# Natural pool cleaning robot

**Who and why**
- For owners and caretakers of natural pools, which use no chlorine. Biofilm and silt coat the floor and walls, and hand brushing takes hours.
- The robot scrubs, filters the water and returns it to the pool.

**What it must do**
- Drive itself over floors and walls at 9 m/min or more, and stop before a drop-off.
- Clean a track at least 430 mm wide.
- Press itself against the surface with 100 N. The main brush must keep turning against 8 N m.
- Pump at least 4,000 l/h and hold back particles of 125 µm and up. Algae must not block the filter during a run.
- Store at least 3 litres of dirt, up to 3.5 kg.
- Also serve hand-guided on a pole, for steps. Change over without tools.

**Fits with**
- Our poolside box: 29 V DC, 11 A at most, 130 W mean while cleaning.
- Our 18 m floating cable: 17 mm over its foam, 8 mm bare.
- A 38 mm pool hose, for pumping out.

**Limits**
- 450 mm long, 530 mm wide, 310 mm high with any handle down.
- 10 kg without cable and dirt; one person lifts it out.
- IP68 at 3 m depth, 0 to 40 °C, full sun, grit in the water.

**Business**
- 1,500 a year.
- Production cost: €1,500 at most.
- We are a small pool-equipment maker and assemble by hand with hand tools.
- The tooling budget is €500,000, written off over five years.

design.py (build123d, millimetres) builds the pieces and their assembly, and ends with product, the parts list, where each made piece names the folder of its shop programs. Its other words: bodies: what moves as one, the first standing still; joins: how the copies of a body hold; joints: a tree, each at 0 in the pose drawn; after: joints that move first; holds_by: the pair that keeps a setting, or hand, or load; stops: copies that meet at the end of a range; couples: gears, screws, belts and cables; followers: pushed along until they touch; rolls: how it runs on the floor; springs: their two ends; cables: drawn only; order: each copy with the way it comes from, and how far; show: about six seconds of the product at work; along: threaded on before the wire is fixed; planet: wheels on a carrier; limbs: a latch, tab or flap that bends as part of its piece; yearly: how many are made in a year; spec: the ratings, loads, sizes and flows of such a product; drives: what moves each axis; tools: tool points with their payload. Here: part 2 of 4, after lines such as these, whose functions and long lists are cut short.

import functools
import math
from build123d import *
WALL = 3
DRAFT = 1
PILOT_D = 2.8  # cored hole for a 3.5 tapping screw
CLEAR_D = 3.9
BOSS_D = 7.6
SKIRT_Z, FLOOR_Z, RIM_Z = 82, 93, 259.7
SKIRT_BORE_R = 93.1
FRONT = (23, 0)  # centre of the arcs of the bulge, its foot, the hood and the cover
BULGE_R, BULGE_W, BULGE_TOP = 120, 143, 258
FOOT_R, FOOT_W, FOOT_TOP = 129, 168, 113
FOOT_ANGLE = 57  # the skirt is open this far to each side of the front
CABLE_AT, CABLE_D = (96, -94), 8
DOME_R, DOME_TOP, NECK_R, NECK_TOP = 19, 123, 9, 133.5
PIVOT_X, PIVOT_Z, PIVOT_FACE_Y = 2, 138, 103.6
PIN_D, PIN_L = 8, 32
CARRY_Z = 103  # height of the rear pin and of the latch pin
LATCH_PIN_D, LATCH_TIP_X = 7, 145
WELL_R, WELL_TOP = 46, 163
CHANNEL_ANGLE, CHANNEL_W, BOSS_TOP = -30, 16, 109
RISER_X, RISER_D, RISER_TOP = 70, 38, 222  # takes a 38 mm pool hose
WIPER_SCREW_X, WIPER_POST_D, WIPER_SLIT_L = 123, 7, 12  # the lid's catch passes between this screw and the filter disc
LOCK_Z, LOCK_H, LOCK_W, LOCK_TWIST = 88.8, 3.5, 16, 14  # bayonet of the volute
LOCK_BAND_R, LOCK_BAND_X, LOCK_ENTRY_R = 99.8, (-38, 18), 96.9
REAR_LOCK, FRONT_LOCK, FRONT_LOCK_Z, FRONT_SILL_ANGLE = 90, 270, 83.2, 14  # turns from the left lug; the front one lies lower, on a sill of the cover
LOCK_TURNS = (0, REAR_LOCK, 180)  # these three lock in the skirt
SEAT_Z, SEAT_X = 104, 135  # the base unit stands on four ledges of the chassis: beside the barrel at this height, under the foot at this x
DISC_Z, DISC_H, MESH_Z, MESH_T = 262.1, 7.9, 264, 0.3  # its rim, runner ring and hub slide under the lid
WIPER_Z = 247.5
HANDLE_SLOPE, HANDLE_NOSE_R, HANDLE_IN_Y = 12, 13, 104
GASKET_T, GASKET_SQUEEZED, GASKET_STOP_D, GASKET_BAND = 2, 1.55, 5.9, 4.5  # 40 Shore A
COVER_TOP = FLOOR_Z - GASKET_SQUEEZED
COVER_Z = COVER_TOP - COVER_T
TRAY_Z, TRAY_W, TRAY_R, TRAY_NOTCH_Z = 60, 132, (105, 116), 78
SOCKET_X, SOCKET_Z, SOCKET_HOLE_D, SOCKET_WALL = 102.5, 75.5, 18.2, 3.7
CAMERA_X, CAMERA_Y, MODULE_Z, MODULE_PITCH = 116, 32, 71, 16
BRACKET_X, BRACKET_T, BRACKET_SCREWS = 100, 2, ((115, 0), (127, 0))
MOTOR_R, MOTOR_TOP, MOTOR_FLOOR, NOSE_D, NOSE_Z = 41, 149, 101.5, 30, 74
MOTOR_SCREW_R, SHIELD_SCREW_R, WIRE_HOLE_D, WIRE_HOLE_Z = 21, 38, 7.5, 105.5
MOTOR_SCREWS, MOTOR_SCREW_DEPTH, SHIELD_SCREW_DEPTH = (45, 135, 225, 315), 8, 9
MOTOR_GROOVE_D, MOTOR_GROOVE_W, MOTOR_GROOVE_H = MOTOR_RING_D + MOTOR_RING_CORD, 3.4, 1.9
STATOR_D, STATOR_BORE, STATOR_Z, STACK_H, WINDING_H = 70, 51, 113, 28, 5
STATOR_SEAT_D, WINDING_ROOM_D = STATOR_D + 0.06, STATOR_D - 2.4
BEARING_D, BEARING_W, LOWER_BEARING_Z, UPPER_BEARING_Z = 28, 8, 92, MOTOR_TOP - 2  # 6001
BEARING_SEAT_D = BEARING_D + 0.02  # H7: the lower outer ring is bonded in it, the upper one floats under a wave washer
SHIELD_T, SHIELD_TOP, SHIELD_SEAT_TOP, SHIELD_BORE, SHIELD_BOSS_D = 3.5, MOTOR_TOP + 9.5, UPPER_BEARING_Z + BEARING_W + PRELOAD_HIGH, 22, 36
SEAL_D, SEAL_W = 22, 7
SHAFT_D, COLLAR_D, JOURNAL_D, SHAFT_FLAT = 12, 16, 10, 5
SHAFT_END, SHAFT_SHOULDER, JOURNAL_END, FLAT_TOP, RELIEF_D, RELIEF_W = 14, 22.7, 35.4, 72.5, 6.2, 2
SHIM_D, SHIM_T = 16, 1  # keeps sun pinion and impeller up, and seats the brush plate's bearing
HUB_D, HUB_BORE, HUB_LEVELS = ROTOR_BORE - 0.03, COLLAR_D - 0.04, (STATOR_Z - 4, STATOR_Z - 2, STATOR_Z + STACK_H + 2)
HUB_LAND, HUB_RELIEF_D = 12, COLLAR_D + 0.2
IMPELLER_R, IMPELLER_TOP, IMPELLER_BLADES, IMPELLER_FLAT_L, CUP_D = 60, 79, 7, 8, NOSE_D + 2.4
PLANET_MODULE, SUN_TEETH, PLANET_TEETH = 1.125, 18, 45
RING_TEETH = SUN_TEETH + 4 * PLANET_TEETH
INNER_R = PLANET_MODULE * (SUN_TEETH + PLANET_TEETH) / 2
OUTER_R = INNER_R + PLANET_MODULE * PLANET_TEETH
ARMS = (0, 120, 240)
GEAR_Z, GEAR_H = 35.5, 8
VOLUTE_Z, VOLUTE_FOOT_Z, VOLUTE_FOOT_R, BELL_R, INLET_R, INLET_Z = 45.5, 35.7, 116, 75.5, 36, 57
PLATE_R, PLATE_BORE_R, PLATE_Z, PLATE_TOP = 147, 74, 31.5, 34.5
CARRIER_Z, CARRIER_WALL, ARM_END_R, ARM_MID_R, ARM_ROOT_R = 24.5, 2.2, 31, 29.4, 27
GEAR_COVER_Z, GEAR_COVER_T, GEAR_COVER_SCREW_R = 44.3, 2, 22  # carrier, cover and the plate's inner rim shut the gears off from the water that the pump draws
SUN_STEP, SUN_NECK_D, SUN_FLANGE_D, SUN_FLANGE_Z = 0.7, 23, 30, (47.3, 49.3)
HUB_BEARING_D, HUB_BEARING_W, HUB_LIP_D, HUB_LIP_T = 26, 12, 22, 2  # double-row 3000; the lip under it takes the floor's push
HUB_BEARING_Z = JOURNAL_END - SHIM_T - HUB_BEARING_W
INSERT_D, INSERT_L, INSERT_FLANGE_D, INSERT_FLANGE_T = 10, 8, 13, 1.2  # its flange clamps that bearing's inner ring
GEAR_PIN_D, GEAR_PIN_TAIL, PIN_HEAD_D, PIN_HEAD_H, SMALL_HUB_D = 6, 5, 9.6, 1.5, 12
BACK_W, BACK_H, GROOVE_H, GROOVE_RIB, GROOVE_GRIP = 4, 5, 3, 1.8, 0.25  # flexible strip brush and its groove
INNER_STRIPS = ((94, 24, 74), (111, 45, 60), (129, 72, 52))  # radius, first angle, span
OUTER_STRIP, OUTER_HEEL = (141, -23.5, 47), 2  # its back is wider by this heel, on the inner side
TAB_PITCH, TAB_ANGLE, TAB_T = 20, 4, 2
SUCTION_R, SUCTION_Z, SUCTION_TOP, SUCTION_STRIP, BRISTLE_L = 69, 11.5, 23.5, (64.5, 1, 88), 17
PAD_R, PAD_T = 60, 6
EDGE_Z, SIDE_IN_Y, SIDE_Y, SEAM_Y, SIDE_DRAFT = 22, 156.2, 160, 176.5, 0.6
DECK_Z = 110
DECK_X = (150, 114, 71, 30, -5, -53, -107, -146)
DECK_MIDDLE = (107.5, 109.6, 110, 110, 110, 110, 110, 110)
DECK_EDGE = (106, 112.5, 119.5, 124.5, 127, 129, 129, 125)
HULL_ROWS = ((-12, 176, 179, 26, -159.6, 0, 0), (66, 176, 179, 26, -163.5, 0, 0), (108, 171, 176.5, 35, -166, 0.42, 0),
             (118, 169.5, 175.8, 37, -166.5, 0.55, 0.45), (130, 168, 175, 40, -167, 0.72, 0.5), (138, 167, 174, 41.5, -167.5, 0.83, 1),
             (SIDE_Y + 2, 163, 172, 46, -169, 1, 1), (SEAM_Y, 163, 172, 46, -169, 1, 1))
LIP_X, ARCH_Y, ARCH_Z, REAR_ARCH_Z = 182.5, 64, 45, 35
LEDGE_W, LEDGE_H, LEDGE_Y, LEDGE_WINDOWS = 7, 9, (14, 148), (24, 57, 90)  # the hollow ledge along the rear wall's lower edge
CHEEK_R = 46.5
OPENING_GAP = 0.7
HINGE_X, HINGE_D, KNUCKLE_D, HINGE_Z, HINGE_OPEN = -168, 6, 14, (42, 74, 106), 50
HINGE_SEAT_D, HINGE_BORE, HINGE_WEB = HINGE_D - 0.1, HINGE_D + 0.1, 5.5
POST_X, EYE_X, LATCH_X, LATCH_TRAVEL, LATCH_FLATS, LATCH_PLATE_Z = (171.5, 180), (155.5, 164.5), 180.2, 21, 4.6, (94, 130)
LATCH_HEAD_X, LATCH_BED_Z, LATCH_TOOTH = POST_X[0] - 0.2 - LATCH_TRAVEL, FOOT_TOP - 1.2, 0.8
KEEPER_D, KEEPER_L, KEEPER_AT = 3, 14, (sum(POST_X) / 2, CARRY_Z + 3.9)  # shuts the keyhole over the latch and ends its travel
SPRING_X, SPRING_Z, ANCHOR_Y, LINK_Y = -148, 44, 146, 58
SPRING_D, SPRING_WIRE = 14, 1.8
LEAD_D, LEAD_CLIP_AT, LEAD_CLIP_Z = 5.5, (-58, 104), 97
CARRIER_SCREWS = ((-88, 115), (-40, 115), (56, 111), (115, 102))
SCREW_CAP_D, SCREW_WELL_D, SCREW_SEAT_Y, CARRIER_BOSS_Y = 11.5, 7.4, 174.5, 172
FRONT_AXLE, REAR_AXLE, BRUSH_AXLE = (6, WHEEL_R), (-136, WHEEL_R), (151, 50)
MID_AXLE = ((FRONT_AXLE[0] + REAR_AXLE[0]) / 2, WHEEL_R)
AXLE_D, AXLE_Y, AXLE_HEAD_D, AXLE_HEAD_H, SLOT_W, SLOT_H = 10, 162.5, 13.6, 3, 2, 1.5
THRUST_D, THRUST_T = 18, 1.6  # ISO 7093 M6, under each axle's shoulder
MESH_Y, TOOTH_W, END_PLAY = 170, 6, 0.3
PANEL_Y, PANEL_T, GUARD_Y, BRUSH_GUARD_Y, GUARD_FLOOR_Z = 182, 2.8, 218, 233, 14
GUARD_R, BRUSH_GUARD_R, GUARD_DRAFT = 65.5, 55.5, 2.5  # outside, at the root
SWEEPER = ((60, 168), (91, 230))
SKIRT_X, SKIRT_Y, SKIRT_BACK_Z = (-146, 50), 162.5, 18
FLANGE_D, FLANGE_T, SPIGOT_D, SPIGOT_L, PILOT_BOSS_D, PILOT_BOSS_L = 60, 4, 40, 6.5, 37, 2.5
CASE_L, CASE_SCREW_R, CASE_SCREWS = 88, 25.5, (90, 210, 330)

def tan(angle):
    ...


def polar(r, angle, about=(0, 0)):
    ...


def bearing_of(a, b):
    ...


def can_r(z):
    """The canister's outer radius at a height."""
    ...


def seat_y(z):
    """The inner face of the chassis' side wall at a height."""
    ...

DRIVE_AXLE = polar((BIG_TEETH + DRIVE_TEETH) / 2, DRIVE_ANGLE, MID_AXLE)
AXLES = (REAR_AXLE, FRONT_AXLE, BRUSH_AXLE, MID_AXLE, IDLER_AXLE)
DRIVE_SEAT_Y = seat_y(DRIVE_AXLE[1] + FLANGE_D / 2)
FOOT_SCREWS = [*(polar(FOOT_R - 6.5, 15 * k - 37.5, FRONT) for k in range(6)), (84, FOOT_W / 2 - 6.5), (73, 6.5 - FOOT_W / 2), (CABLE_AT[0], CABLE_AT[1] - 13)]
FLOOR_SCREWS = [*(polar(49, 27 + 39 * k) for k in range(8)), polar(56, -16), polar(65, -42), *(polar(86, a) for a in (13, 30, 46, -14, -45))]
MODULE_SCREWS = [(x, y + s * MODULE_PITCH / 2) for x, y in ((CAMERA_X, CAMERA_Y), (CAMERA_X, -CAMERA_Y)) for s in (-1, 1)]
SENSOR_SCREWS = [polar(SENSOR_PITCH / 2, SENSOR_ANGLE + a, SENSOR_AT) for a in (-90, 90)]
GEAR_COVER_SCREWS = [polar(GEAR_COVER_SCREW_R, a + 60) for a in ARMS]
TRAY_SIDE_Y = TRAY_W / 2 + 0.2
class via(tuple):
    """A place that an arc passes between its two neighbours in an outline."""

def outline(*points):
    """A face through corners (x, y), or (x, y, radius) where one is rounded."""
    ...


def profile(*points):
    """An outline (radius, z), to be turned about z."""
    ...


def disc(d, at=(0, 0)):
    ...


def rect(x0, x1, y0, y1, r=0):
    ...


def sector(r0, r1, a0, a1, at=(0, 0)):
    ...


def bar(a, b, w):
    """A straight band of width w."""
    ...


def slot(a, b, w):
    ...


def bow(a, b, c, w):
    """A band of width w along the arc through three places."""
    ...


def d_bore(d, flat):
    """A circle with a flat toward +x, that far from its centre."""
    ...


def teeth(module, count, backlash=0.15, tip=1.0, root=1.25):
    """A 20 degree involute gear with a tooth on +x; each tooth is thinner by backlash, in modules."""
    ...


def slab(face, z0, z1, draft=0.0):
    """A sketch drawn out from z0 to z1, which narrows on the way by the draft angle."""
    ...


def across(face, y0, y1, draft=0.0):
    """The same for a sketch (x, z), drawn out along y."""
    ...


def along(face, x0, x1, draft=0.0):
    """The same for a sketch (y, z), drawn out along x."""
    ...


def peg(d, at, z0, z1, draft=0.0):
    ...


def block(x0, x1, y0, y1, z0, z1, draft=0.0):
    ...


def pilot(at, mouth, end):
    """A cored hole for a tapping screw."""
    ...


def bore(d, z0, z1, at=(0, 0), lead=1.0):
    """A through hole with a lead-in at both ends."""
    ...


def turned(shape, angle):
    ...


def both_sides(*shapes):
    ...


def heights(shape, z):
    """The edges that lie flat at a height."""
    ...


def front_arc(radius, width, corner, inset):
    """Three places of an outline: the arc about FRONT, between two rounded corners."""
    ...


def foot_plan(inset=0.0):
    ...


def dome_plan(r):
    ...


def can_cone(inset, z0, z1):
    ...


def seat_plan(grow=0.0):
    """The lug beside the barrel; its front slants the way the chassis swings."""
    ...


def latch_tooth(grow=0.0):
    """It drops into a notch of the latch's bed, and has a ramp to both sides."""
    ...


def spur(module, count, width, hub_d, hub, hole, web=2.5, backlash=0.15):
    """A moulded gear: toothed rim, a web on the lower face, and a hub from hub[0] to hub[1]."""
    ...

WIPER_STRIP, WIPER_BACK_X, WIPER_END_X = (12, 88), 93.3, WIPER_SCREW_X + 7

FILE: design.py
def make_wiper():
    top, (x0, x1) = WIPER_Z + 2.5, WIPER_STRIP
    with BuildPart() as wiper:  # its plate turns the riser's jet down into the container
        add(slab(outline((6, -7, 3), (84, -36, 5), via((92.5, 0)), (84, 36, 5), (6, 7, 3)), WIPER_Z, top))
        add(slab(rect(x0 - GROOVE_RIB, x1 + GROOVE_RIB, -BACK_W / 2 - GROOVE_RIB, BACK_W / 2 + GROOVE_RIB), top - 1, top + GROOVE_H, DRAFT))
        back, tongue_top = WIPER_BACK_X, DISC_Z - 0.2
        tongue = outline((back - 2.8, WIPER_Z), (back, WIPER_Z), (back + 0.5, BULGE_TOP), (WIPER_END_X, BULGE_TOP), (WIPER_END_X, tongue_top), (back - 2.1, tongue_top))
        add(across(tongue, -10, 10) & block(80, WIPER_END_X + 6, -9.2, 9.2, WIPER_Z, tongue_top, DRAFT))
        add(slab(groove(rect(x0, x1, -BACK_W / 2, BACK_W / 2)), top, top + 5), mode=Mode.SUBTRACT)
        # its forked end snaps round the post, under the screw's washer, and comes off by hand
        post, neck = (WIPER_SCREW_X, 0), WIPER_POST_D / 2 - 0.35
        mouth = outline((WIPER_SCREW_X, -neck), (WIPER_SCREW_X + 3, -neck), (WIPER_END_X + 1, -neck - 1.6), (WIPER_END_X + 1, neck + 1.6), (WIPER_SCREW_X + 3, neck), (WIPER_SCREW_X, neck))
        add(slab(disc(WIPER_POST_D + 0.3, post) + mouth + slot((WIPER_SCREW_X - WIPER_SLIT_L, 0), post, 3), BULGE_TOP - 0.2, DISC_Z, -0.6), mode=Mode.SUBTRACT)
    return wiper.part


def groove(back):
    """The groove that grips a strip brush's back."""
    return Face(back.outer_wire().offset_2d(-GROOVE_GRIP, Kind.INTERSECTION))


def handle_top(x):
    return PIVOT_Z + HANDLE_NOSE_R / math.cos(math.radians(HANDLE_SLOPE)) + (PIVOT_X - x) * tan(HANDLE_SLOPE)


HANDLE_CORNER, HANDLE_BACK = (-156, 139), (-201, 48)
HANDLE_UNDERSIDE = ((20, 133), (-105, 146), (-150, 155), (-215, 179))
CLIP_ANGLE = bearing_of(HANDLE_CORNER, HANDLE_BACK)
CLIP_Z, HANDLE_DRAFT = 176.5, 0.8
CLIP_SCREW = polar(29, CLIP_ANGLE, HANDLE_CORNER)


def handle_body(inset=0.0):
    """The handle's outside, or with an inset the room in it."""
    i, (cx, cy), (bx, by) = inset, HANDLE_CORNER, HANDLE_BACK
    nose = PIVOT_X + HANDLE_NOSE_R
    half = [(bx + i, by, 90 - i), (cx + 0.6 * i, cy - i, 40 - i), (nose + 5, 133 - i), (nose + 5, HANDLE_IN_Y + i), (-28 + 0.4 * i, HANDLE_IN_Y + i, 6 - i),
            (-45 + 0.4 * i, 121 + i, 14 + i), (cx + 11 - 0.6 * i, 121.5 + i, 28 + i), (bx + 19 - i, by - 5, 70 + i)]
    plan = outline(*half, *((x, -y, *r) for x, y, *r in reversed(half)))
    slope = Plane((PIVOT_X, 0, handle_top(PIVOT_X) - i), z_dir=(tan(HANDLE_SLOPE), 0, 1))
    body = slab(plan, 128, 205, HANDLE_DRAFT).split(slope, Keep.BOTTOM)
    rim = [e for e in body.faces().sort_by(Axis.Z)[-1].edges() if e.center().X < nose]
    body = body.fillet(4.5 - i, rim)
    r = HANDLE_NOSE_R - i
    end = outline((PIVOT_X + r, 120), (PIVOT_X + r, PIVOT_Z), via(polar(r, 40, (PIVOT_X, PIVOT_Z))), polar(r + 0.05, 76, (PIVOT_X, PIVOT_Z)), (PIVOT_X, 170), (40, 170), (40, 120))
    return body - across(end, -150, 150)


def under_handle(lift=0.0):
    return across(outline(*((x, z + lift) for x, z in HANDLE_UNDERSIDE), (-215, 100), (20, 100)), -170, 170)


def clip_place():
    """On the handle's right corner: z points out of the wall, y upward."""
    x, y = polar((128 - CLIP_Z) * tan(HANDLE_DRAFT), CLIP_ANGLE - 90, CLIP_SCREW)
    nx, ny = polar(1, CLIP_ANGLE - 90)
    return Plane((x, -y, CLIP_Z), x_dir=(ny, nx, 0), z_dir=(nx, -ny, tan(HANDLE_DRAFT))).location


HANDLE_BORE, HANDLE_BORE_END = PIN_D + 0.3, 127.5
CLIP_HOLE_D, CLIP_WALL, CLIP_SPACER_L = 5.3, 4, 5


def handle_moulding():
    pivot = (PIVOT_X, PIVOT_Z)
    eye = outline((PIVOT_X - 11.3, handle_top(PIVOT_X - 11.3) - 1.5), polar(11, 180, pivot), via(polar(11, 270, pivot)), polar(11, 0, pivot), via(polar(11.4, 40, pivot)), polar(11.5, 78, pivot))
    ribs = [((-20, 100), (-20, 140)), ((-60, 100), (-60, 140)), ((-100, 100), (-100, 145)), ((-135, 110), (-145, 145)), ((-160, 76), (-195, 92)), ((-175, 36), (-210, 36))]
    with BuildPart() as handle:
        add(handle_body())
        add(handle_body(WALL), mode=Mode.SUBTRACT)
        add(both_sides(*(slab(bar(a, b, 2.6), 200, 130, 0.5) & handle_body(1.5) for a, b in ribs)))
        add((clip_place() * block(-8, 8, -30, 30, -CLIP_WALL, -1)) & handle_body(1.5))  # seat of the clip's nut
        add(under_handle(), mode=Mode.SUBTRACT)
        add(both_sides(*(across(eye, 100, 130) & block(-20, 20, y, y + 3.8, 155, 125, 0.6) for y in (HANDLE_IN_Y + 0.7, 121.4))))
        add(both_sides(block(-196.5, -191.5, 20, 28, 180, 205)), mode=Mode.SUBTRACT)  # the pole adapter clips in here
    return handle.part


@functools.cache
def make_handle():
    with BuildPart() as handle:
        add(handle_moulding())
        add([*both_sides(across(disc(HANDLE_BORE, (PIVOT_X, PIVOT_Z)), HANDLE_IN_Y - 2, HANDLE_BORE_END)), clip_place() * peg(CLIP_HOLE_D, (0, 0), -CLIP_WALL - 1, 2)], mode=Mode.SUBTRACT)
    return handle.part


def cover_plan():
    front = (foot_plan() + dome_plan(DOME_R)) - disc(162)
    front -= [sector(70, 99, FOOT_ANGLE - 1.5, 90), sector(70, 99, -90, 1.5 - FOOT_ANGLE)]
    plan = front + disc(108) + sector(50, 85, -49, -12)
    return (plan - disc(RISER_D - 2.8, (RISER_X, 0))).face()


def tray(inset=0.0):
    """The cover's deep part: two pockets with sloping windows, and a shallow middle."""
    (r0, r1), w = (TRAY_R[0] + inset, TRAY_R[1] - inset), TRAY_W / 2 - inset
    x0 = math.sqrt(r0 * r0 - w * w)
    body = slab(outline((x0, -w, 5 - inset), *front_arc(TRAY_R[1], TRAY_W, 6, inset), (x0, w, 5 - inset), via((r0, 0))), COVER_TOP + 1, TRAY_Z + inset, DRAFT)
    window = Pos(FRONT) * Solid.revolve(profile((r1 - 9 + 0.6 * inset, TRAY_Z + inset), (r1 + 2, TRAY_Z + inset), (r1 + 2, TRAY_Z + 11 + 0.4 * inset)), 360, Axis.Z)
    return body - window - block(90, 150, -14 - inset, 14 + inset, TRAY_Z - 1, TRAY_NOTCH_Z + inset, 3)


def front_sill():
    """It hangs from the cover's flange, and has a lead-in for the volute's front lug."""
    half, top = FRONT_SILL_ANGLE / 2, FRONT_LOCK_Z - 0.1
    hanger = slab(sector(SKIRT_BORE_R - 0.1, LOCK_BAND_R, -half, half), COVER_Z + 1, top - WALL, DRAFT)
    room = along(outline((-15, top), (LOCK_W / 2, top), (15, top - 1.5), (15, COVER_Z + 2), (-15, COVER_Z + 2)), 85, LOCK_BAND_R)
    return hanger - (room & peg(2 * LOCK_ENTRY_R, (0, 0), top - WALL, COVER_Z + 2))


@functools.cache
def make_cover():
    with BuildPart() as cover:
        add(tray().split(Plane.XY.offset(COVER_TOP - 1), Keep.BOTTOM))
        add(slab(cover_plan(), COVER_TOP, COVER_Z, DRAFT))
        add(tray(WALL), mode=Mode.SUBTRACT)
        add(front_sill())
        add([peg(BOSS_D, p, TRAY_Z + 1.5, MODULE_Z, DRAFT) for p in MODULE_SCREWS + SENSOR_SCREWS])
        add(slab(bar(SENSOR_SCREWS[0], (SENSOR_SCREWS[0][0], 1.5 - TRAY_W / 2), 5), TRAY_Z + 1.5, MODULE_Z, DRAFT))  # ties the outer boss to the wall
        add([peg(BOSS_D, p, TRAY_NOTCH_Z + 1.5, FLOOR_Z, DRAFT) for p in BRACKET_SCREWS])
        add(block(SOCKET_X - 11.2, SOCKET_X + 11.2, TRAY_SIDE_Y - 2, TRAY_SIDE_Y, SOCKET_Z - 11.2, COVER_Z + 1))  # flat seat for the socket
        add([peg(GASKET_STOP_D, p, COVER_TOP - 1, FLOOR_Z) for p in FOOT_SCREWS + FLOOR_SCREWS])  # the screws clamp these, and so set the gasket's squeeze
        add([pilot(p, MODULE_Z, TRAY_Z + 2.5) for p in MODULE_SCREWS + SENSOR_SCREWS], mode=Mode.SUBTRACT)
        add([pilot(p, FLOOR_Z, TRAY_NOTCH_Z + 2.5) for p in BRACKET_SCREWS], mode=Mode.SUBTRACT)
        add([peg(CLEAR_D, p, FLOOR_Z, COVER_Z - 1, -0.6) for p in FOOT_SCREWS + FLOOR_SCREWS], mode=Mode.SUBTRACT)
        add([peg(3.4, polar(MOTOR_SCREW_R, a), COVER_TOP, COVER_Z - 1, -0.6) for a in MOTOR_SCREWS], mode=Mode.SUBTRACT)
        add([peg(NOSE_D + 0.2, (0, 0), COVER_TOP, COVER_Z - 1, -0.6), across(disc(SOCKET_HOLE_D, (SOCKET_X, SOCKET_Z)), 58, 70)], mode=Mode.SUBTRACT)  # M18 x 0.75 of the panel socket
    return cover.part


def gasket_plan():
    window = foot_plan(11.5) - disc(2 * can_r(FLOOR_Z) + 2) - rect(0, 80, 60, 90) - rect(0, 80, -90, -60)
    channel = polar(30, CHANNEL_ANGLE), polar(104, CHANNEL_ANGLE)
    window += [disc(2 * (WELL_R - WALL)), bar(*channel, CHANNEL_W - 2), slot((CABLE_AT[0], -60), CABLE_AT, 14)]
    # under the floor it is a narrow band with an ear at each screw, so that the cover doesn't bow
    spare = disc(180) - disc(2 * (WELL_R - WALL + GASKET_BAND)) - bar(*channel, CHANNEL_W + 2 * GASKET_BAND) - [disc(9.8, p) for p in FLOOR_SCREWS]
    return (cover_plan() - spare.faces().sort_by(SortBy.AREA)[-1] - window - [disc(GASKET_STOP_D + 0.2, p) for p in FOOT_SCREWS + FLOOR_SCREWS]).faces().sort_by(SortBy.AREA)[-1]


def make_cover_gasket():
    with BuildPart() as gasket:
        extrude(gasket_plan(), GASKET_T, dir=(0, 0, 1))
    return gasket.part


def make_motor_housing():
    seat, step = STATOR_SEAT_D / 2, WINDING_ROOM_D / 2
    with BuildPart() as housing:  # its nose stands in the pump's water and cools the motor
        revolve(profile((SEAL_D / 2 + 0.5, NOSE_Z), (NOSE_D / 2 - 0.5, NOSE_Z), (NOSE_D / 2, NOSE_Z + 0.5), (NOSE_D / 2, COVER_TOP), (MOTOR_R, COVER_TOP), (MOTOR_R, MOTOR_TOP),
                        (seat + 0.4, MOTOR_TOP), (seat, MOTOR_TOP - 0.4), (seat, STATOR_Z), (step, STATOR_Z), (step, MOTOR_FLOOR),
                        (BEARING_SEAT_D / 2 + 0.5, MOTOR_FLOOR), (BEARING_SEAT_D / 2, MOTOR_FLOOR - 0.5), (BEARING_SEAT_D / 2, LOWER_BEARING_Z),
                        (SEAL_D / 2, LOWER_BEARING_Z), (SEAL_D / 2, NOSE_Z + 0.5)), Axis.Z)
        add(slab(disc(MOTOR_GROOVE_D + MOTOR_GROOVE_W) - disc(MOTOR_GROOVE_D - MOTOR_GROOVE_W), COVER_TOP - 1, COVER_TOP + MOTOR_GROOVE_H), mode=Mode.SUBTRACT)
        add([peg(3, polar(MOTOR_SCREW_R, a), COVER_TOP, COVER_TOP + MOTOR_SCREW_DEPTH) for a in MOTOR_SCREWS], mode=Mode.SUBTRACT)
        add([peg(3, polar(SHIELD_SCREW_R, a), MOTOR_TOP - SHIELD_SCREW_DEPTH, MOTOR_TOP) for a in ARMS], mode=Mode.SUBTRACT)
        add(turned(along(disc(WIRE_HOLE_D, (0, WIRE_HOLE_Z)), 30, 45), CHANNEL_ANGLE), mode=Mode.SUBTRACT)
    return housing.part


def make_end_shield():
    spigot, seat, top = STATOR_D / 2, BEARING_SEAT_D / 2, MOTOR_TOP + SHIELD_T
    with BuildPart() as shield:
        revolve(profile((seat + 0.5, UPPER_BEARING_Z), (spigot - 0.4, UPPER_BEARING_Z), (spigot, UPPER_BEARING_Z + 0.4), (spigot, MOTOR_TOP), (MOTOR_R, MOTOR_TOP), (MOTOR_R, top),
                        (SHIELD_BOSS_D / 2, top), (SHIELD_BOSS_D / 2, SHIELD_TOP), (SHIELD_BORE / 2, SHIELD_TOP), (SHIELD_BORE / 2, SHIELD_SEAT_TOP),
                        (seat, SHIELD_SEAT_TOP), (seat, UPPER_BEARING_Z + 0.5)), Axis.Z)
        add([peg(3.4, polar(SHIELD_SCREW_R, a), MOTOR_TOP, top) for a in ARMS], mode=Mode.SUBTRACT)
    return shield.part


def make_main_shaft():
    r, collar, journal, top = SHAFT_D / 2, COLLAR_D / 2, JOURNAL_D / 2, UPPER_BEARING_Z + BEARING_W
    with BuildPart() as shaft:  # M8 at its lower end, for the suction disc
        revolve(profile((0, SHAFT_END), (3.2, SHAFT_END), (4, SHAFT_END + 0.8), (4, SHAFT_SHOULDER - RELIEF_W), (RELIEF_D / 2, SHAFT_SHOULDER - RELIEF_W),
                        (RELIEF_D / 2, SHAFT_SHOULDER), (journal, SHAFT_SHOULDER), (journal, JOURNAL_END),
                        (r - 0.5, JOURNAL_END), (r, JOURNAL_END + 1), (r, LOWER_BEARING_Z + BEARING_W), (collar, LOWER_BEARING_Z + BEARING_W),
                        (collar, UPPER_BEARING_Z - 0.5), (collar - 0.5, UPPER_BEARING_Z), (r, UPPER_BEARING_Z), (r, top - 0.5), (r - 0.5, top), (0, top)), Axis.Z)
        add(block(SHAFT_FLAT, 10, -10, 10, GEAR_Z - 1, FLAT_TOP), mode=Mode.SUBTRACT)
    return shaft.part


def make_rotor_hub():
    hole, relief, seat, (foot, low, top) = HUB_BORE / 2, HUB_RELIEF_D / 2, HUB_D / 2, HUB_LEVELS
    with BuildPart() as hub:
        revolve(profile((relief + 0.5, foot), (seat + 2, foot), (seat + 2, low), (seat, low), (seat, top - 0.5), (seat - 0.5, top), (hole, top), (hole, top - HUB_LAND),
                        (relief, top - HUB_LAND - 0.5), (relief, foot + 0.5)), Axis.Z)
    return hub.part


def bell_mouth(lift=0.0):
    """The room under the volute's floor, through which the water passes over the gear cover into the inlet."""
    r, z = BELL_R + 0.4 * lift, VOLUTE_Z + lift
    return Solid.revolve(profile((0, z - 1), (0, INLET_Z + lift), (INLET_R, INLET_Z + lift), (r - 2.5, z + 2.5), (r, z), (r, z - 1)), 360, Axis.Z)


IMPELLER_FOOT, IMPELLER_STEP = SUN_FLANGE_Z[0] - 0.4, FLAT_TOP - IMPELLER_FLAT_L


def impeller_moulding():
    blade = bow(polar(18, -2), polar(41, 27), polar(IMPELLER_R - 1, 46), 2.6)
    seat, plate = d_bore(SHAFT_D - 0.06, SHAFT_FLAT), IMPELLER_TOP - 2.5
    with BuildPart() as impeller:  # turns clockwise from above; backward-curved blades under a back plate, whose cup keeps sand off the shaft's seals
        add([turned(slab(blade, plate + 1, VOLUTE_Z + 6, DRAFT), k * 360 / IMPELLER_BLADES) for k in range(IMPELLER_BLADES)])
        add(bell_mouth(WALL + 1.5), mode=Mode.SUBTRACT)
        add([peg(2 * IMPELLER_R + 1, (0, 0), plate, IMPELLER_TOP), peg(CUP_D + 5.2, (0, 0), plate + 1, FLAT_TOP - 2.5, DRAFT), peg(19, (0, 0), FLAT_TOP - 1, IMPELLER_FOOT, DRAFT)])
        add([peg(CUP_D, (0, 0), FLAT_TOP, IMPELLER_TOP + 1, -DRAFT), slab(seat, IMPELLER_STEP, FLAT_TOP), peg(SHAFT_D - 1.2, (0, 0), IMPELLER_STEP, GEAR_Z, -0.5)], mode=Mode.SUBTRACT)
    return impeller.part


def make_impeller():
    with BuildPart() as impeller:
        add(impeller_moulding())
        add(peg(SHAFT_D, (0, 0), GEAR_Z, IMPELLER_STEP), mode=Mode.SUBTRACT)  # reamed below the flat
    return impeller.part


def meshing(phase, count, toward, other):
    """The angle at which a gear's first tooth stands, when it meshes with one that lies behind it."""
    return toward + 180 + (180 - (phase - toward) * count) / other


INNER_PHASE = meshing(0, SUN_TEETH, 0, PLANET_TEETH)
OUTER_PHASE = meshing(INNER_PHASE, PLANET_TEETH, 0, PLANET_TEETH)


@functools.cache
def make_volute():
    floor, top, wall = VOLUTE_Z + WALL, FLOOR_Z - 0.2, SKIRT_BORE_R - 0.7
    ring = turned(teeth(PLANET_MODULE, RING_TEETH, -0.15, 1.25, 0.9), OUTER_PHASE * PLANET_TEETH / RING_TEETH)
    scroll = [bow(polar(65, -22), polar(70, -95), polar(77, -170), 2.8), bow(polar(77, -169), polar(80.5, -225), polar(83.5, -280), 2.7), bar(polar(64, -22), polar(91, -22), 2.9)]
    with BuildPart() as volute:
        # its smooth foot reaches lower than the ring gear, and stops a plate that is knocked up before any gear touches
        foot = (VOLUTE_FOOT_R - 8, VOLUTE_Z - GEAR_H), (VOLUTE_FOOT_R - 3, VOLUTE_Z - GEAR_H), (VOLUTE_FOOT_R - 2.7, VOLUTE_FOOT_Z), (VOLUTE_FOOT_R, VOLUTE_FOOT_Z)
        revolve(profile((INLET_R, VOLUTE_Z), (VOLUTE_FOOT_R - 8, VOLUTE_Z), *foot, (VOLUTE_FOOT_R - 0.3, floor, 2),
                        (wall + 0.7, floor, 2), (wall, top), (wall - 2, top), (wall - 2.6, floor), (INLET_R, floor)), Axis.Z)
        add(slab(ring, VOLUTE_Z - GEAR_H - 1, VOLUTE_Z), mode=Mode.SUBTRACT)  # fixed ring gear
        add([bell_mouth(WALL), *(slab(s, floor - 1, COVER_Z - 3.5, DRAFT) for s in scroll)])  # scroll and tongue under the riser
        add([bell_mouth(), peg(2 * INLET_R, (0, 0), VOLUTE_Z, INLET_Z + WALL + 1)], mode=Mode.SUBTRACT)
        add(slab(sector(85, 100, -FOOT_ANGLE - LOCK_TWIST, FOOT_ANGLE), COVER_Z - 0.2, top + 1), mode=Mode.SUBTRACT)
        lug = block(-LOCK_W / 2, LOCK_W / 2, wall - 1.5, wall + 3.6, LOCK_Z, LOCK_Z + LOCK_H)
        add([*(turned(lug, a) for a in LOCK_TURNS), Pos(0, 0, FRONT_LOCK_Z - LOCK_Z) * turned(lug, FRONT_LOCK)])
    return volute.part


# Brush unit


def sun_recess(grow=0.0):
    """The impeller's hub reaches into it."""
    return peg(18.8 + 2 * grow, (0, 0), IMPELLER_FOOT - 0.1 - GEAR_Z, SUN_FLANGE_Z[1] - GEAR_Z + 1, -DRAFT)


def make_sun_pinion():
    (low, top), neck = (z - GEAR_Z for z in SUN_FLANGE_Z), SUN_STEP + GEAR_H
    with BuildPart() as pinion:  # its flange throws grit off the gap in the gear cover
        add([peg(SHIM_D + 0.6, (0, 0), SUN_STEP, 0, 25), slab(teeth(PLANET_MODULE, SUN_TEETH), SUN_STEP, neck), peg(SUN_NECK_D, (0, 0), low, neck, DRAFT), peg(SUN_FLANGE_D, (0, 0), low, top)])
        add([slab(d_bore(SHAFT_D - 0.16, SHAFT_FLAT), -1, top), sun_recess()], mode=Mode.SUBTRACT)
    return pinion.part

@functools.cache
def make_planet_gear():
    hub = (PLATE_TOP + 0.1 - GEAR_Z, GEAR_H - 2)
    with BuildPart() as gear:
        add(spur(PLANET_MODULE, PLANET_TEETH, GEAR_H, SMALL_HUB_D, hub, bore(GEAR_PIN_D + 0.2, *hub, lead=0.5)))
    return gear.part


GEAR_PIN_TOP = GEAR_Z + GEAR_H - 1.7


def pin_section(d, tail_d, low, head_z):
    """A headed pin, whose tail lies below z = 0."""
    step = [(tail_d / 2, 0), (d / 2, 0)] if tail_d < d else []
    head, top = PIN_HEAD_D / 2, head_z + PIN_HEAD_H
    return [(0, low), (tail_d / 2 - 0.5, low), (tail_d / 2, low + 0.5), *step, (d / 2, head_z), (head, head_z), (head, top), (0, top)]


GEAR_PIN = pin_section(GEAR_PIN_D, GEAR_PIN_TAIL, CARRIER_Z + 1 - PLATE_TOP, GEAR_PIN_TOP - PLATE_TOP)


def make_gear_pin():
    with BuildPart() as pin:  # knurled tail
        revolve(profile(*GEAR_PIN), Axis.Z)
    return pin.part


def arm_lobes(inset=0.0):
    return [lobe for a in ARMS for lobe in (disc(2 * (ARM_MID_R - inset), polar(INNER_R, a)), disc(2 * (ARM_END_R - inset), polar(OUTER_R, a)), bar(polar(INNER_R, a), polar(OUTER_R, a), 2 * (21 - inset)))]


def arms_plan(inset=0.0):
    return (disc(2 * (ARM_ROOT_R - inset)) + arm_lobes(inset)).face()


def make_gear_carrier():
    floor, hub_top, lip = CARRIER_Z + 2.5, HUB_BEARING_Z + HUB_BEARING_W, HUB_BEARING_Z - HUB_LIP_T
    with BuildPart() as carrier:
        for lobe in (slab(plan, PLATE_Z, CARRIER_Z, 2) for plan in (disc(2 * ARM_ROOT_R), *arm_lobes())):
            add(lobe.fillet(2, heights(lobe, CARRIER_Z)))
        add(slab(arms_plan(), PLATE_Z, GEAR_COVER_Z, 0.6) & peg(2 * PLATE_BORE_R - 0.8, (0, 0), PLATE_Z, GEAR_COVER_Z, 0.6))  # inside the plate's bore the walls rise past the gears
        add(slab(arms_plan(CARRIER_WALL + 0.15), floor, GEAR_COVER_Z + 1, -0.6), mode=Mode.SUBTRACT)
        add([peg(11, polar(r, a), CARRIER_Z + 1, top, DRAFT) for a in ARMS for r, top in ((INNER_R, PLATE_TOP), (OUTER_R, PLATE_Z))])
        add([peg(HUB_BEARING_D + 7, (0, 0), CARRIER_Z + 1, z, DRAFT) for z in (lip, hub_top)])
        add([peg(BOSS_D, p, CARRIER_Z + 1, GEAR_COVER_Z, 0.5) for p in GEAR_COVER_SCREWS])
        add([slab(bar(polar(14, a), polar(OUTER_R + ARM_END_R - 1.5, a), 2), CARRIER_Z + 1, PLATE_Z - 0.3, DRAFT) for a in ARMS])
        add([slab(bar(polar(14, a + turn), polar(end, a + turn), 3), CARRIER_Z + 1, hub_top - 0.3, DRAFT) for a in ARMS for turn, end in ((0, INNER_R - 4), (60, GEAR_COVER_SCREW_R - 2))])
        add([peg(HUB_LIP_D, (0, 0), lip, hub_top), peg(HUB_BEARING_D - 0.2, (0, 0), HUB_BEARING_Z, hub_top), peg(HUB_BEARING_D + 0.5, (0, 0), hub_top, hub_top - 5, 4)], mode=Mode.SUBTRACT)
        add([bore(GEAR_PIN_TAIL - 0.1, CARRIER_Z, top, polar(r, a), lead) for a in ARMS for r, top, lead in ((INNER_R, PLATE_TOP, 1.1), (OUTER_R, PLATE_Z, 0.4))], mode=Mode.SUBTRACT)
        add([*(peg(7.5, polar(OUTER_R, a), CARRIER_Z, CARRIER_Z + 0.6) for a in ARMS), *(pilot(p, GEAR_COVER_Z, GEAR_COVER_Z - 14) for p in GEAR_COVER_SCREWS)], mode=Mode.SUBTRACT)
    return carrier.part


def gear_cover_plan():
    return ((arms_plan() & disc(2 * PLATE_BORE_R - 1)) - [disc(SUN_NECK_D + 1.2), *(disc(CLEAR_D, p) for p in GEAR_COVER_SCREWS)]).face()


def make_gear_cover():
    with BuildPart() as cover:
        extrude(gear_cover_plan(), GEAR_COVER_T, dir=(0, 0, 1))
    return cover.part


def strip_plan(r, first, span, grow=0.0):
    more, heel = math.degrees(grow / r), OUTER_HEEL * (r == OUTER_STRIP[0])
    return sector(r - BACK_W / 2 - heel - grow, r + BACK_W / 2 + grow, first - more, first + span + more)


PLATE_STRIPS = [(r, a + first, span) for r, first, span in INNER_STRIPS for a in ARMS] + [(OUTER_STRIP[0], a + OUTER_STRIP[1], OUTER_STRIP[2]) for a in range(0, 360, 60)]
HEEL_R = OUTER_STRIP[0] - BACK_W / 2 - OUTER_HEEL


def tab_window(angle):
    """The room over a tab, up through the plate; a worn strip is pushed out here."""
    return slab(sector(HEEL_R + GROOVE_GRIP - 0.05, OUTER_STRIP[0] + 1.4, angle - TAB_ANGLE / 2 - 0.2, angle + TAB_ANGLE / 2 + 0.2), PLATE_Z - BACK_H - 0.05, PLATE_TOP + 1, -3)


def strip_tab():
    """It reaches under the heel of an outer strip's back, which the floor tries to lever down."""
    root, tip, top = HEEL_R - GROOVE_RIB - 0.15, OUTER_STRIP[0] - 1.6, PLATE_Z - BACK_H - 0.05
    section = profile((root, PLATE_Z - 2), (root + 0.1, top - TAB_T), (tip - 1.5, top - TAB_T), (tip, top - 0.6), (tip, top), (HEEL_R + 0.4, top), (HEEL_R + 0.4, PLATE_Z - 2))
    return turned(Solid.revolve(section, TAB_ANGLE, Axis.Z), -TAB_ANGLE / 2)


@functools.cache
def make_brush_plate():
    with BuildPart() as plate:
        revolve(profile((PLATE_BORE_R, PLATE_Z), (PLATE_R - 2.3, PLATE_Z), (PLATE_R - 2.1, PLATE_Z - GROOVE_H), (PLATE_R, PLATE_Z - GROOVE_H), (PLATE_R - 0.3, PLATE_TOP + 5, 1),
                        (PLATE_R - 2.6, PLATE_TOP + 5), (PLATE_R - 2.9, PLATE_TOP), (122.4, PLATE_TOP), (122.2, PLATE_TOP + 6), (120.2, PLATE_TOP + 6), (120, PLATE_TOP), (PLATE_BORE_R, PLATE_TOP)), Axis.Z)
        add([slab(bar(polar(121, a), polar(PLATE_R - 1.5, a), 2), PLATE_TOP - 1, PLATE_TOP + 4.5, DRAFT) for a in range(10, 360, 20)])
        add([slab(sector(PLATE_BORE_R, PLATE_BORE_R + 2.4, a + 19.5, a + 100.5), PLATE_TOP, GEAR_COVER_Z, DRAFT) for a in ARMS])  # inner rim between the carrier's arms
        add([slab(sector(ARM_END_R + 0.3, ARM_END_R + 2.3, a + turn - 20, a + turn + 20, polar(OUTER_R, a)), PLATE_Z + 1, PLATE_Z - 2.5, DRAFT) for a in ARMS for turn in (-92, 92)])  # kerbs that locate them
        add([slab(strip_plan(*s, GROOVE_RIB + 0.25), PLATE_Z + 1, PLATE_Z - GROOVE_H, DRAFT) for s in PLATE_STRIPS])
        add([slab(strip_plan(*s, -GROOVE_GRIP), PLATE_Z - 5, PLATE_Z) for s in PLATE_STRIPS], mode=Mode.SUBTRACT)
        add([turned(strip_tab(), a) for a in range(0, 360, TAB_PITCH)])
        add([tab_window(a) for a in range(0, 360, TAB_PITCH)], mode=Mode.SUBTRACT)
        add([peg(GEAR_PIN_TAIL - 0.1, polar(OUTER_R, a), PLATE_Z - 1, GEAR_Z) for a in ARMS], mode=Mode.SUBTRACT)
    return plate.part


def make_suction_disc():
    r, back, top, boss = SUCTION_STRIP[0], BRISTLE_L + BACK_H, SUCTION_TOP, HUB_BEARING_Z - INSERT_FLANGE_T
    inner, outer, hole = r - BACK_W / 2 + GROOVE_GRIP, r + BACK_W / 2 - GROOVE_GRIP, INSERT_D / 2 - 0.04
    with BuildPart() as suction:
        revolve(profile((0, SUCTION_Z), (inner - 0.3, SUCTION_Z), (inner, back - GROOVE_H), (inner, back), (outer, back), (outer, back - GROOVE_H), (SUCTION_R, back - GROOVE_H), (SUCTION_R - 0.2, top, 1.2),
                        (inner - 2.3, top), (inner - 2.6, SUCTION_Z + 2.5), (9.6, SUCTION_Z + 2.5), (9.4, boss), (hole, boss), (hole, SUCTION_Z + 1.6), (0, SUCTION_Z + 1.6)), Axis.Z)
        add([slab(bar(polar(8, a), polar(inner - 1.5, a), 1.8), SUCTION_Z + 1, HUB_BEARING_Z - HUB_LIP_T - 1.2, DRAFT) for a in range(0, 360, 60)])
    return suction.part


def make_centre_pad():
    with BuildPart() as pad:
        Cylinder(PAD_R, PAD_T, align=(Align.CENTER, Align.CENTER, Align.MIN))
    return pad.part


# Chassis


def hull_section(row, inset, low):
    """The chassis' side view at one row: gusset, front wall, deck and rear wall."""
    y, top_x, wall_x, gusset, rear, ahead, behind = row
    i, r = inset, 6.5 - inset
    deck = [(x, mid + (ahead if x > 0 else behind) * (edge - mid) - i) for x, mid, edge in zip(DECK_X, DECK_MIDDLE, DECK_EDGE)]
    front = (top_x - i, deck[0][1] - (0.06 + 0.1 * ahead) * (top_x - DECK_X[0]))
    back = (rear + 3 + i, deck[-1][1] - 0.2 * behind * (DECK_X[-1] - rear))
    deck = [polar(r, bearing_of(front, deck[0]), front), *deck, polar(r, bearing_of(back, deck[-1]), back)]
    lip, knee = (LIP_X - i, EDGE_Z + 2.2 - i / 2), (wall_x - i, gusset - i / 2)
    heel = (rear + i, EDGE_Z + 2.2)
    brow, nape = polar(r, bearing_of(front, knee), front), polar(r, bearing_of(back, heel), back)
    at = lambda *points: [Vector(x, y, z) for x, z in points]
    corners = at(nape, heel, (heel[0] - 0.05, low), (lip[0] + 0.05, low), lip, knee, brow)
    return Wire([*(Edge.make_line(a, b) for a, b in zip(corners, corners[1:])), Edge.make_bezier(*at(brow, front, deck[0])),
                 Edge.make_spline(at(*deck), parameters=[-x for x, _ in deck]), Edge.make_bezier(*at(deck[-1], back, nape))])


@functools.cache
def hull(inset=0.0):
    """The outside of the left half, or with an inset the room in it."""
    low = EDGE_Z - 4 * inset
    solid = Solid.make_loft([hull_section(row, inset, low) for row in HULL_ROWS], ruled=True)
    if not inset:
        return solid
    side = SIDE_IN_Y + WALL - inset
    return solid - along(outline((side + 130 * tan(SIDE_DRAFT), 0), (200, 0), (200, 140), (side - 10 * tan(SIDE_DRAFT), 140)), -250, 250)


def front_arch(grow=0.0):
    return outline((-ARCH_Y - grow, 10), (ARCH_Y + grow, 10), (ARCH_Y + grow, EDGE_Z + grow / 2), via((0, ARCH_Z + grow)), (-ARCH_Y - grow, EDGE_Z + grow / 2))


def rear_arch(grow=0.0):
    return outline((-15, 10), (150, 10), (150, EDGE_Z + grow), (0, REAR_ARCH_Z + grow), (-15, REAR_ARCH_Z + grow))


def cheek_plan(inset=0.0):
    r = CHEEK_R - inset
    return [(163 - inset / 2, 104 - inset), polar(r, 32, BRUSH_AXLE), via(polar(r, -45, BRUSH_AXLE)), polar(r, -125, BRUSH_AXLE)]


def gear_room():
    """The room for the travel gears, between the side wall and the side carrier."""
    roof = [(x, z - WALL - 0.3) for x, z in zip(DECK_X, DECK_EDGE)][::-1]
    *cheek, end = cheek_plan(WALL)
    return across(outline((-215, -5), (-215, 108), (-164, 117.5), *roof, *cheek, end, (end[0], -5)), SIDE_Y, SEAM_Y + 1, -DRAFT)


def flare(shift=0.0):
    """All that lies inboard of the cheeks."""
    y = SIDE_Y + shift
    return along(outline((y - 1.5, 2), (y - 2.4, EDGE_Z), (y - 1.4, 125), (140, 125), (140, 2)), -220, 220)


def opening(grow=0.0):
    """Where the base unit stands in the deck."""
    gap = OPENING_GAP + grow
    return [can_cone(-gap, 90, 135), slab(foot_plan(-gap), 80, 135, -DRAFT), slab(seat_plan(gap), SEAT_Z - grow, 135, -DRAFT)]


SIDE_HOLES = [*((p, 6.2) for p in AXLES), (DRIVE_AXLE, PILOT_BOSS_D + 0.2), *((polar(CASE_SCREW_R, a, DRIVE_AXLE), CLEAR_D) for a in CASE_SCREWS)]


def side_holes():
    """The holes in the side wall, and the pocket behind the spring's anchor."""
    pocket = outline(*((SPRING_X + u, z) for u, z in ((-1.8, 47.5), (1.8, 47.5), (2.5, 120), (-2.5, 120))))
    anchor = across(pocket, SIDE_Y + 1, ANCHOR_Y - 1.4, DRAFT) - block(-200, 0, ANCHOR_Y - 5, ANCHOR_Y + 4, 40, SPRING_Z + 18)
    return [anchor, across(pocket, SIDE_Y + 1, MESH_Y, -DRAFT), *(across(disc(d, p), seat_y(p[1] + d / 2) - 0.1, SEAM_Y + 1) for p, d in SIDE_HOLES),
            *(across(disc(PILOT_D, p), CARRIER_BOSS_Y, seat_y(p[1]) - 0.2, 0.5) for p in CARRIER_SCREWS)]


def rear_x(y):
    """The rear wall's lower edge."""
    return HULL_ROWS[0][4] - (y + 12) / 19.5


def rear_band(y0, y1, near, far):
    """A band beside the rear wall, from near to far behind it."""
    return outline((rear_x(y0) - near, y0), (rear_x(y1) - near, y1), (rear_x(y1) - far, y1), (rear_x(y0) - far, y0))


def ledge_room(grow=0.0):
    plan = rear_band(LEDGE_Y[0] + 2.4 - grow, LEDGE_Y[1] - 2.4 + grow, 0.4 - grow, LEDGE_W - 2.4 + grow)
    return slab(plan, EDGE_Z - 1, 50, 0.6) & along(rear_arch(LEDGE_H - 2.4 + grow), -200, -150)


def foot_ledge():
    """A hook of the front rib, with a lead-in; the cover's flange stands on it."""
    x, top = SEAT_X, COVER_Z - 0.05
    hook = outline((54, top - 8), (75, 76), (110, 87), (110, 112), (60, 112), (60, top), (57, top), (54, top - 1.5))
    plate = along(hook, x - 2, x + 2) & across(outline((x - 1.5, 112), (x + 1.5, 112), (x + 1.1, 74), (x - 1.1, 74)), 50, 115)
    return (plate & hull(WALL / 2)) - opening()[1].split(Plane.XY.offset(top))


def axle_collar(at):
    """A ring that holds an axle's washer: low under the stepped gear, and at the wheels with a rib from the lower edge to the roof."""
    x, (wall, top) = at[0], (1.7, AXLE_Y - 0.2) if at == MID_AXLE else (2.4, MESH_Y - 1.5)
    ribs = [rect(x - 1.2, x + 1.2, SKIRT_BACK_Z + BACK_H + 2, 125)] if at in (FRONT_AXLE, REAR_AXLE) else []
    return across(disc(THRUST_D + 2 * wall, at) + ribs, SIDE_Y - 1, top, DRAFT) - across(disc(THRUST_D + 0.3, at), AXLE_Y - THRUST_T, top + 1, -DRAFT)


@functools.cache
def chassis_half():
    """What both halves share, as the left one."""
    front_cheek = outline((112, 100), (150, 104), *cheek_plan(), (112, EDGE_Z))
    rear_cheek = outline((-150, 110), polar(57, 120, REAR_AXLE), via(polar(57, 175, REAR_AXLE)), polar(57, 219, REAR_AXLE), (-150, EDGE_Z + 0.1))
    with BuildPart() as half:
        add(hull())
        add([across(front_cheek, SIDE_Y - 2.5, SEAM_Y, DRAFT) - flare(), across(rear_cheek, SIDE_Y - 3.6, SIDE_Y + 1, DRAFT) - flare(-1.1)])
        add(along(front_arch(2.4), LIP_X - 5.5, LIP_X - 0.2).split(Plane.XY.offset(EDGE_Z + 0.1)))  # bead round the arch that the cameras look through
        # the ledge along the rear wall, and the gusset and rib that steady the rear cheek
        add(slab(rear_band(*LEDGE_Y, -1.6, LEDGE_W), EDGE_Z + 0.1, 50, 0.6) & along(rear_arch(LEDGE_H), -200, -150))
        add(slab(outline((-167, 147), (-167, 157.5), (-180, 157.5), (rear_x(147) - LEDGE_W + 0.3, 147)), EDGE_Z + 0.1, EDGE_Z + 2.6))
        add(slab(rect(-179.6, -177.6, 154.9, 157.9), EDGE_Z + 1, 56, 0.6))
        add(hull(WALL), mode=Mode.SUBTRACT)
        add([gear_room(), along(front_arch(), 170, 200), along(rear_arch(), -185, -150), ledge_room()], mode=Mode.SUBTRACT)
        add([slab(rear_band(y - 5, y + 5, 0.8, LEDGE_W - 2.9), 30, 46) for y in LEDGE_WINDOWS], mode=Mode.SUBTRACT)
        # ribs, the collar round the canister and the spring's anchor
        ribs = [across(outline((x - 1.3, 130), (x + 1.3, 130), (x + 0.7, z), (x - 0.7, z)), 40, SIDE_Y) for x, z in ((SEAT_X, 86), (70, 92), (25, 94), (-20, 94))]
        collar = slab(sector(94, can_r(DECK_Z) + OPENING_GAP + 2.4, 58, 166), 112, 96, DRAFT)
        anchor = block(SPRING_X - 4.6, SPRING_X + 4.6, ANCHOR_Y - 4.6, SIDE_Y + 1, 130, SPRING_Z + SPRING_WIRE / 2, 0.5)
        pads = [block(x - 1, x + 1, DRIVE_SEAT_Y, SIDE_Y, DRIVE_AXLE[1] - 16, DRIVE_AXLE[1] + 36) for x in (DRIVE_AXLE[0] - 26, DRIVE_AXLE[0] + 26)]  # set the drive square
        for rib in (*ribs, collar, anchor, *pads, slab(seat_plan(OPENING_GAP + 2.8), DECK_Z, SEAT_Z - 3.5, DRAFT)):
            add(rib & hull(WALL / 2))
        add(opening(), mode=Mode.SUBTRACT)
        add(foot_ledge())
        # bosses for the axles and the carrier's screws, and the groove for the skirt brush
        add([axle_collar(p) for p in AXLES])
        add([across(disc(BOSS_D + 0.4, p), SIDE_Y - 1, CARRIER_BOSS_Y, DRAFT) for p in CARRIER_SCREWS])
        (x0, x1), back = SKIRT_X, SKIRT_BACK_Z + BACK_H
        holder = block(x0 - 3, x1 + 3, SIDE_Y - 2, SKIRT_Y + BACK_W / 2 + GROOVE_RIB, back + 3, back - GROOVE_H, DRAFT)
        add(holder & across(rect(x0 - 2, x1 + 2, 10, back + 2.5), SIDE_Y - 3, SEAM_Y, 0.6))
        add(slab(groove(rect(x0, x1, SKIRT_Y - BACK_W / 2, SKIRT_Y + BACK_W / 2)), back, back - 5, -0.5), mode=Mode.SUBTRACT)
        add([*side_holes(), pilot((SPRING_X, ANCHOR_Y), SPRING_Z, SPRING_Z + 16)], mode=Mode.SUBTRACT)
        add([slab(bar((-99, y), (-121, y + 3), 2.2), DECK_Z - 1, DECK_Z + 2.5, 3) for y in (9, 14)])
        add(block(-220, 220, -90, 0.15, 0, 140), mode=Mode.SUBTRACT)
    return half.part


FINGER_ROOT = 4.2


def finger(x0, x1, low, reach):
    """A tongue of one half that passes under the pin or the other half's deck, and the notch over its root."""
    root = FINGER_ROOT
    return along(outline((-reach, low), (root + 2.6, low), (root + 3, DECK_Z - 1), (root, DECK_Z - 1), (root - 0.1, low + 2.8), (-reach, low + 2.8)), x0, x1), block(x0 - 0.3, x1 + 0.3, -1, root, DECK_Z - WALL - 1, DECK_Z + 1)


def knuckle_web(start, z):
    """It reaches into the rear wall, which leans forward."""
    return rect(HINGE_X + start, HINGE_X + 8.4 + z / 22, 0.3, HINGE_WEB)


def hinge_side(half, fingers, knuckle, other):
    """A half with its fingers, its knuckle and the fin that ends the opening."""
    at, (z0, z1) = (HINGE_X, 0), knuckle
    fin_plan = outline(polar(5, 180 - HINGE_OPEN / 2, at), polar(13.4, 180 - HINGE_OPEN / 2, at), polar(13.8, 139, at), polar(5.5, 112, at))
    with BuildPart() as side:
        add(half)
        for tongue, notch in (finger(*f) for f in fingers):
            add(notch, mode=Mode.SUBTRACT)
            add(tongue)
        add(slab(fin_plan, HINGE_Z[0], HINGE_Z[2], 0.5))
        add(peg(KNUCKLE_D + 0.6, at, *other, -0.5), mode=Mode.SUBTRACT)
        add([peg(KNUCKLE_D, at, z0, z1, 0.6), slab(knuckle_web(4, z0), z0, z1, 0.6), slab(knuckle_web(7.7, HINGE_Z[0]), z0, REAR_ARCH_Z + 1, 0.5)])
    return side.part


PIN_SEAT_Z, LAP_Z = CARRY_Z - PIN_D / 2 - 2.9, DECK_Z - WALL - 2.9
LEFT_FINGERS, RIGHT_FINGERS = ((-118, -110, PIN_SEAT_Z, 3.8), (-146, -138, LAP_Z, 7)), ((-108, -100, PIN_SEAT_Z, 3.8), (-134, -126, LAP_Z, 7))
LAP_X = POST_X[1] - 1.1  # back of the strip that laps over the seam


def hinge_core(plan, z0, z1):
    """A knuckle's hole: two tapered cores meet at its middle."""
    return [slab(plan, (z0 + z1) / 2, z + s * 0.2, -0.5) for s, z in ((-1, z0), (1, z1))]


def latch_hole(d):
    return along(disc(d, (0, CARRY_Z)), 150, 190)


@functools.cache
def left_half_moulding():
    eye = outline((-6.5, CARRY_Z + 6), (-6.7, CARRY_Z), via((0, CARRY_Z - 6.7)), (6.7, CARRY_Z), (6.6, CARRY_Z + 6))
    with BuildPart() as half:
        add(hinge_side(chassis_half(), LEFT_FINGERS, (HINGE_Z[0], HINGE_Z[1] - 0.1), (HINGE_Z[1] - 0.1, 115)))
        add(along(eye, *EYE_X))
        add([block(EYE_X[1] + 0.7, 190, -1, 7.3, CARRY_Z - 7.3, 120), block(LAP_X - 0.2, 190, -1, 11.3, 30, 120)], mode=Mode.SUBTRACT)
        add(peg(BOSS_D + 0.4, LEAD_CLIP_AT, DECK_Z - 1.5, LEAD_CLIP_Z, DRAFT))
        add([latch_hole(LATCH_PIN_D + 0.2), pilot(LEAD_CLIP_AT, LEAD_CLIP_Z, LEAD_CLIP_Z + 8.5), *hinge_core(disc(HINGE_D - 0.9, (HINGE_X, 0)), *HINGE_Z[:2])], mode=Mode.SUBTRACT)
    return half.part


@functools.cache
def make_left_half():
    with BuildPart() as half:
        add(left_half_moulding())
        add(peg(HINGE_SEAT_D, (HINGE_X, 0), HINGE_Z[0] - 1, HINGE_Z[1] + 1), mode=Mode.SUBTRACT)
    return half.part


@functools.cache
def right_half_moulding():
    with BuildPart() as half:
        add(hinge_side(chassis_half(), RIGHT_FINGERS, (HINGE_Z[1], HINGE_Z[2]), (HINGE_Z[1], HINGE_Z[0] - 1)).mirror(Plane.XZ))
        add([slab(dome_plan(DOME_R + 2), 85, 135, -DRAFT), block(150, EYE_X[1] + 0.3, -7.2, 1, 90, 120)], mode=Mode.SUBTRACT)
        # the strip that laps over the seam, and the post that guides the latch
        low, top, face = ARCH_Z + 1.5, CARRY_Z + 2, LIP_X - 0.7
        strip = block(170, 190, -11.3, 11.1, low, top, 0.5)
        add(across(outline((LAP_X + 0.6, low), (face, low), (POST_X[1], top), (LAP_X, top)), -0.5, 12) & strip)
        add(across(outline((face - 4.6, low), (face, low), (POST_X[1], top), (POST_X[1] - 5, top)), -12, -0.15) & strip)
        add([block(*POST_X, -7, 7, CARRY_Z, z, 0.5) for z in (CARRY_Z - 7, FOOT_TOP)])
        behind = along(outline((0, 40), (0, CARRY_Z - 7), (-5.9, CARRY_Z - 7), (-6.1, CARRY_Z - 2), (-8.3, CARRY_Z - 2), (-9, 40)), 165, 185)
        add(behind & across(outline((168, 40), (face - 2.8, 40), (POST_X[1] - 2.8, top), (168, top)), -12, 1), mode=Mode.SUBTRACT)
        add([block(POST_X[0] + 0.1, POST_X[1] - 0.3, y, y + 2.6, FOOT_TOP - 1, FOOT_TOP + 4.5, 0.5) for y in (-5.7, 3.1)])
        add(block(EYE_X[1], 190, -LATCH_FLATS / 2 - 0.05, LATCH_FLATS / 2 + 0.05, CARRY_Z, 120, -0.5), mode=Mode.SUBTRACT)  # keyhole for the flats of the latch's pin
        add([latch_hole(LATCH_PIN_D + 0.2), *hinge_core(disc(HINGE_BORE, (HINGE_X, 0)), *HINGE_Z[1:])], mode=Mode.SUBTRACT)
    return half.part


@functools.cache
def make_right_half():
    with BuildPart() as half:
        add(right_half_moulding())
        add(across(disc(KEEPER_D - 0.1, KEEPER_AT), -8, 8), mode=Mode.SUBTRACT)
    return half.part


HINGE_PIN = pin_section(HINGE_D, HINGE_D, HINGE_Z[0] + 1 - HINGE_Z[2], 0)


def make_hinge_pin():
    with BuildPart() as pin:  # knurled at its lower end
        revolve(profile(*HINGE_PIN), Axis.Z)
    return pin.part


def make_latch():
    arm, head, flats_end = FOOT_TOP + 0.2, LATCH_HEAD_X, POST_X[1] + 0.4 - LATCH_TRAVEL
    low, top = LATCH_PLATE_Z
    face = along(outline((-10.5, low + 0.2, 2.5), (0, low), (10.5, low + 0.2, 2.5), (8.5, top - 0.2, 2.5), (0, top), (-8.5, top - 0.2, 2.5)), LATCH_X - 1, LATCH_X + 5)
    with BuildPart() as latch:
        add(along(disc(LATCH_PIN_D, (0, CARRY_Z)), LATCH_TIP_X, LATCH_X + 1))
        chamfer(latch.edges().sort_by(Axis.X)[0], 1)
        add(both_sides(block(LATCH_TIP_X - 1, flats_end, LATCH_FLATS / 2, 5, 90, 110), across(slot((LATCH_TIP_X + 3, CARRY_Z), (LATCH_X - 2, CARRY_Z), 2.4), 1.1, 4, -2)), mode=Mode.SUBTRACT)
        add(both_sides(across(rect(LATCH_X, LATCH_X + WALL, 90, 135), 0, 11, 0.6) & face))
        shoulder, flat = KEEPER_AT[0] - KEEPER_D / 2 - LATCH_TRAVEL + 0.1, KEEPER_AT[1] - KEEPER_D / 2 - 0.1
        add(block(shoulder, LATCH_X - 1.5, -5, 5, flat, CARRY_Z + 5), mode=Mode.SUBTRACT)  # the keeper runs on this flat
        # the arm springs up as its tooth leaves the notch
        add([block(head - 1, LATCH_X + 1, -3, 3, arm, arm + 3), *both_sides(across(rect(head - 3.6, head, arm - 1, arm + 5, 0.6), 0, 8, 0.6))])
        add(across(latch_tooth(), -3, 3))
    return latch.part


def guard_cone(centre, r, reach, draft=GUARD_DRAFT):
    return across(disc(2 * r, centre), PANEL_Y - PANEL_T - 3.5, reach, draft)


GUARDS = ((REAR_AXLE, GUARD_R, GUARD_Y, GUARD_DRAFT, -50, 126), (FRONT_AXLE, GUARD_R, GUARD_Y, GUARD_DRAFT, -50, 230), (BRUSH_AXLE, BRUSH_GUARD_R, BRUSH_GUARD_Y, 0.8, 80, 228))
SWEEPER_Z, HALF_GATE_X = GUARD_FLOOR_Z - 0.5, -80
RAIL = [(x, z - 0.3) for x, z in zip(DECK_X, DECK_EDGE)][::-1]


def rail_room():
    """Behind the carrier's panel, under its rail."""
    plan = outline((-150, 90), (-150, 121.4), *((x, z - 2.5) for x, z in RAIL[1:]), (156, 101.6), (156, 99), (151, 96), (205, 96), (205, -5), (-150, -5))
    return across(plan, SEAM_Y - 1, PANEL_Y - PANEL_T)


def sweeper_holder(grow=0.0):
    (a, b), lap = SWEEPER, GROOVE_RIB + 0.3 + grow
    return bar(polar(lap, bearing_of(b, a), a), polar(lap, bearing_of(a, b), b), BACK_W + 2 * lap)


def screw_wells(grow=0.0):
    """The carrier's screws lie in these, under their caps."""
    return [across(disc(SCREW_WELL_D + 2 * grow, p), SCREW_SEAT_Y - grow, PANEL_Y + 1, -0.5) for p in CARRIER_SCREWS]
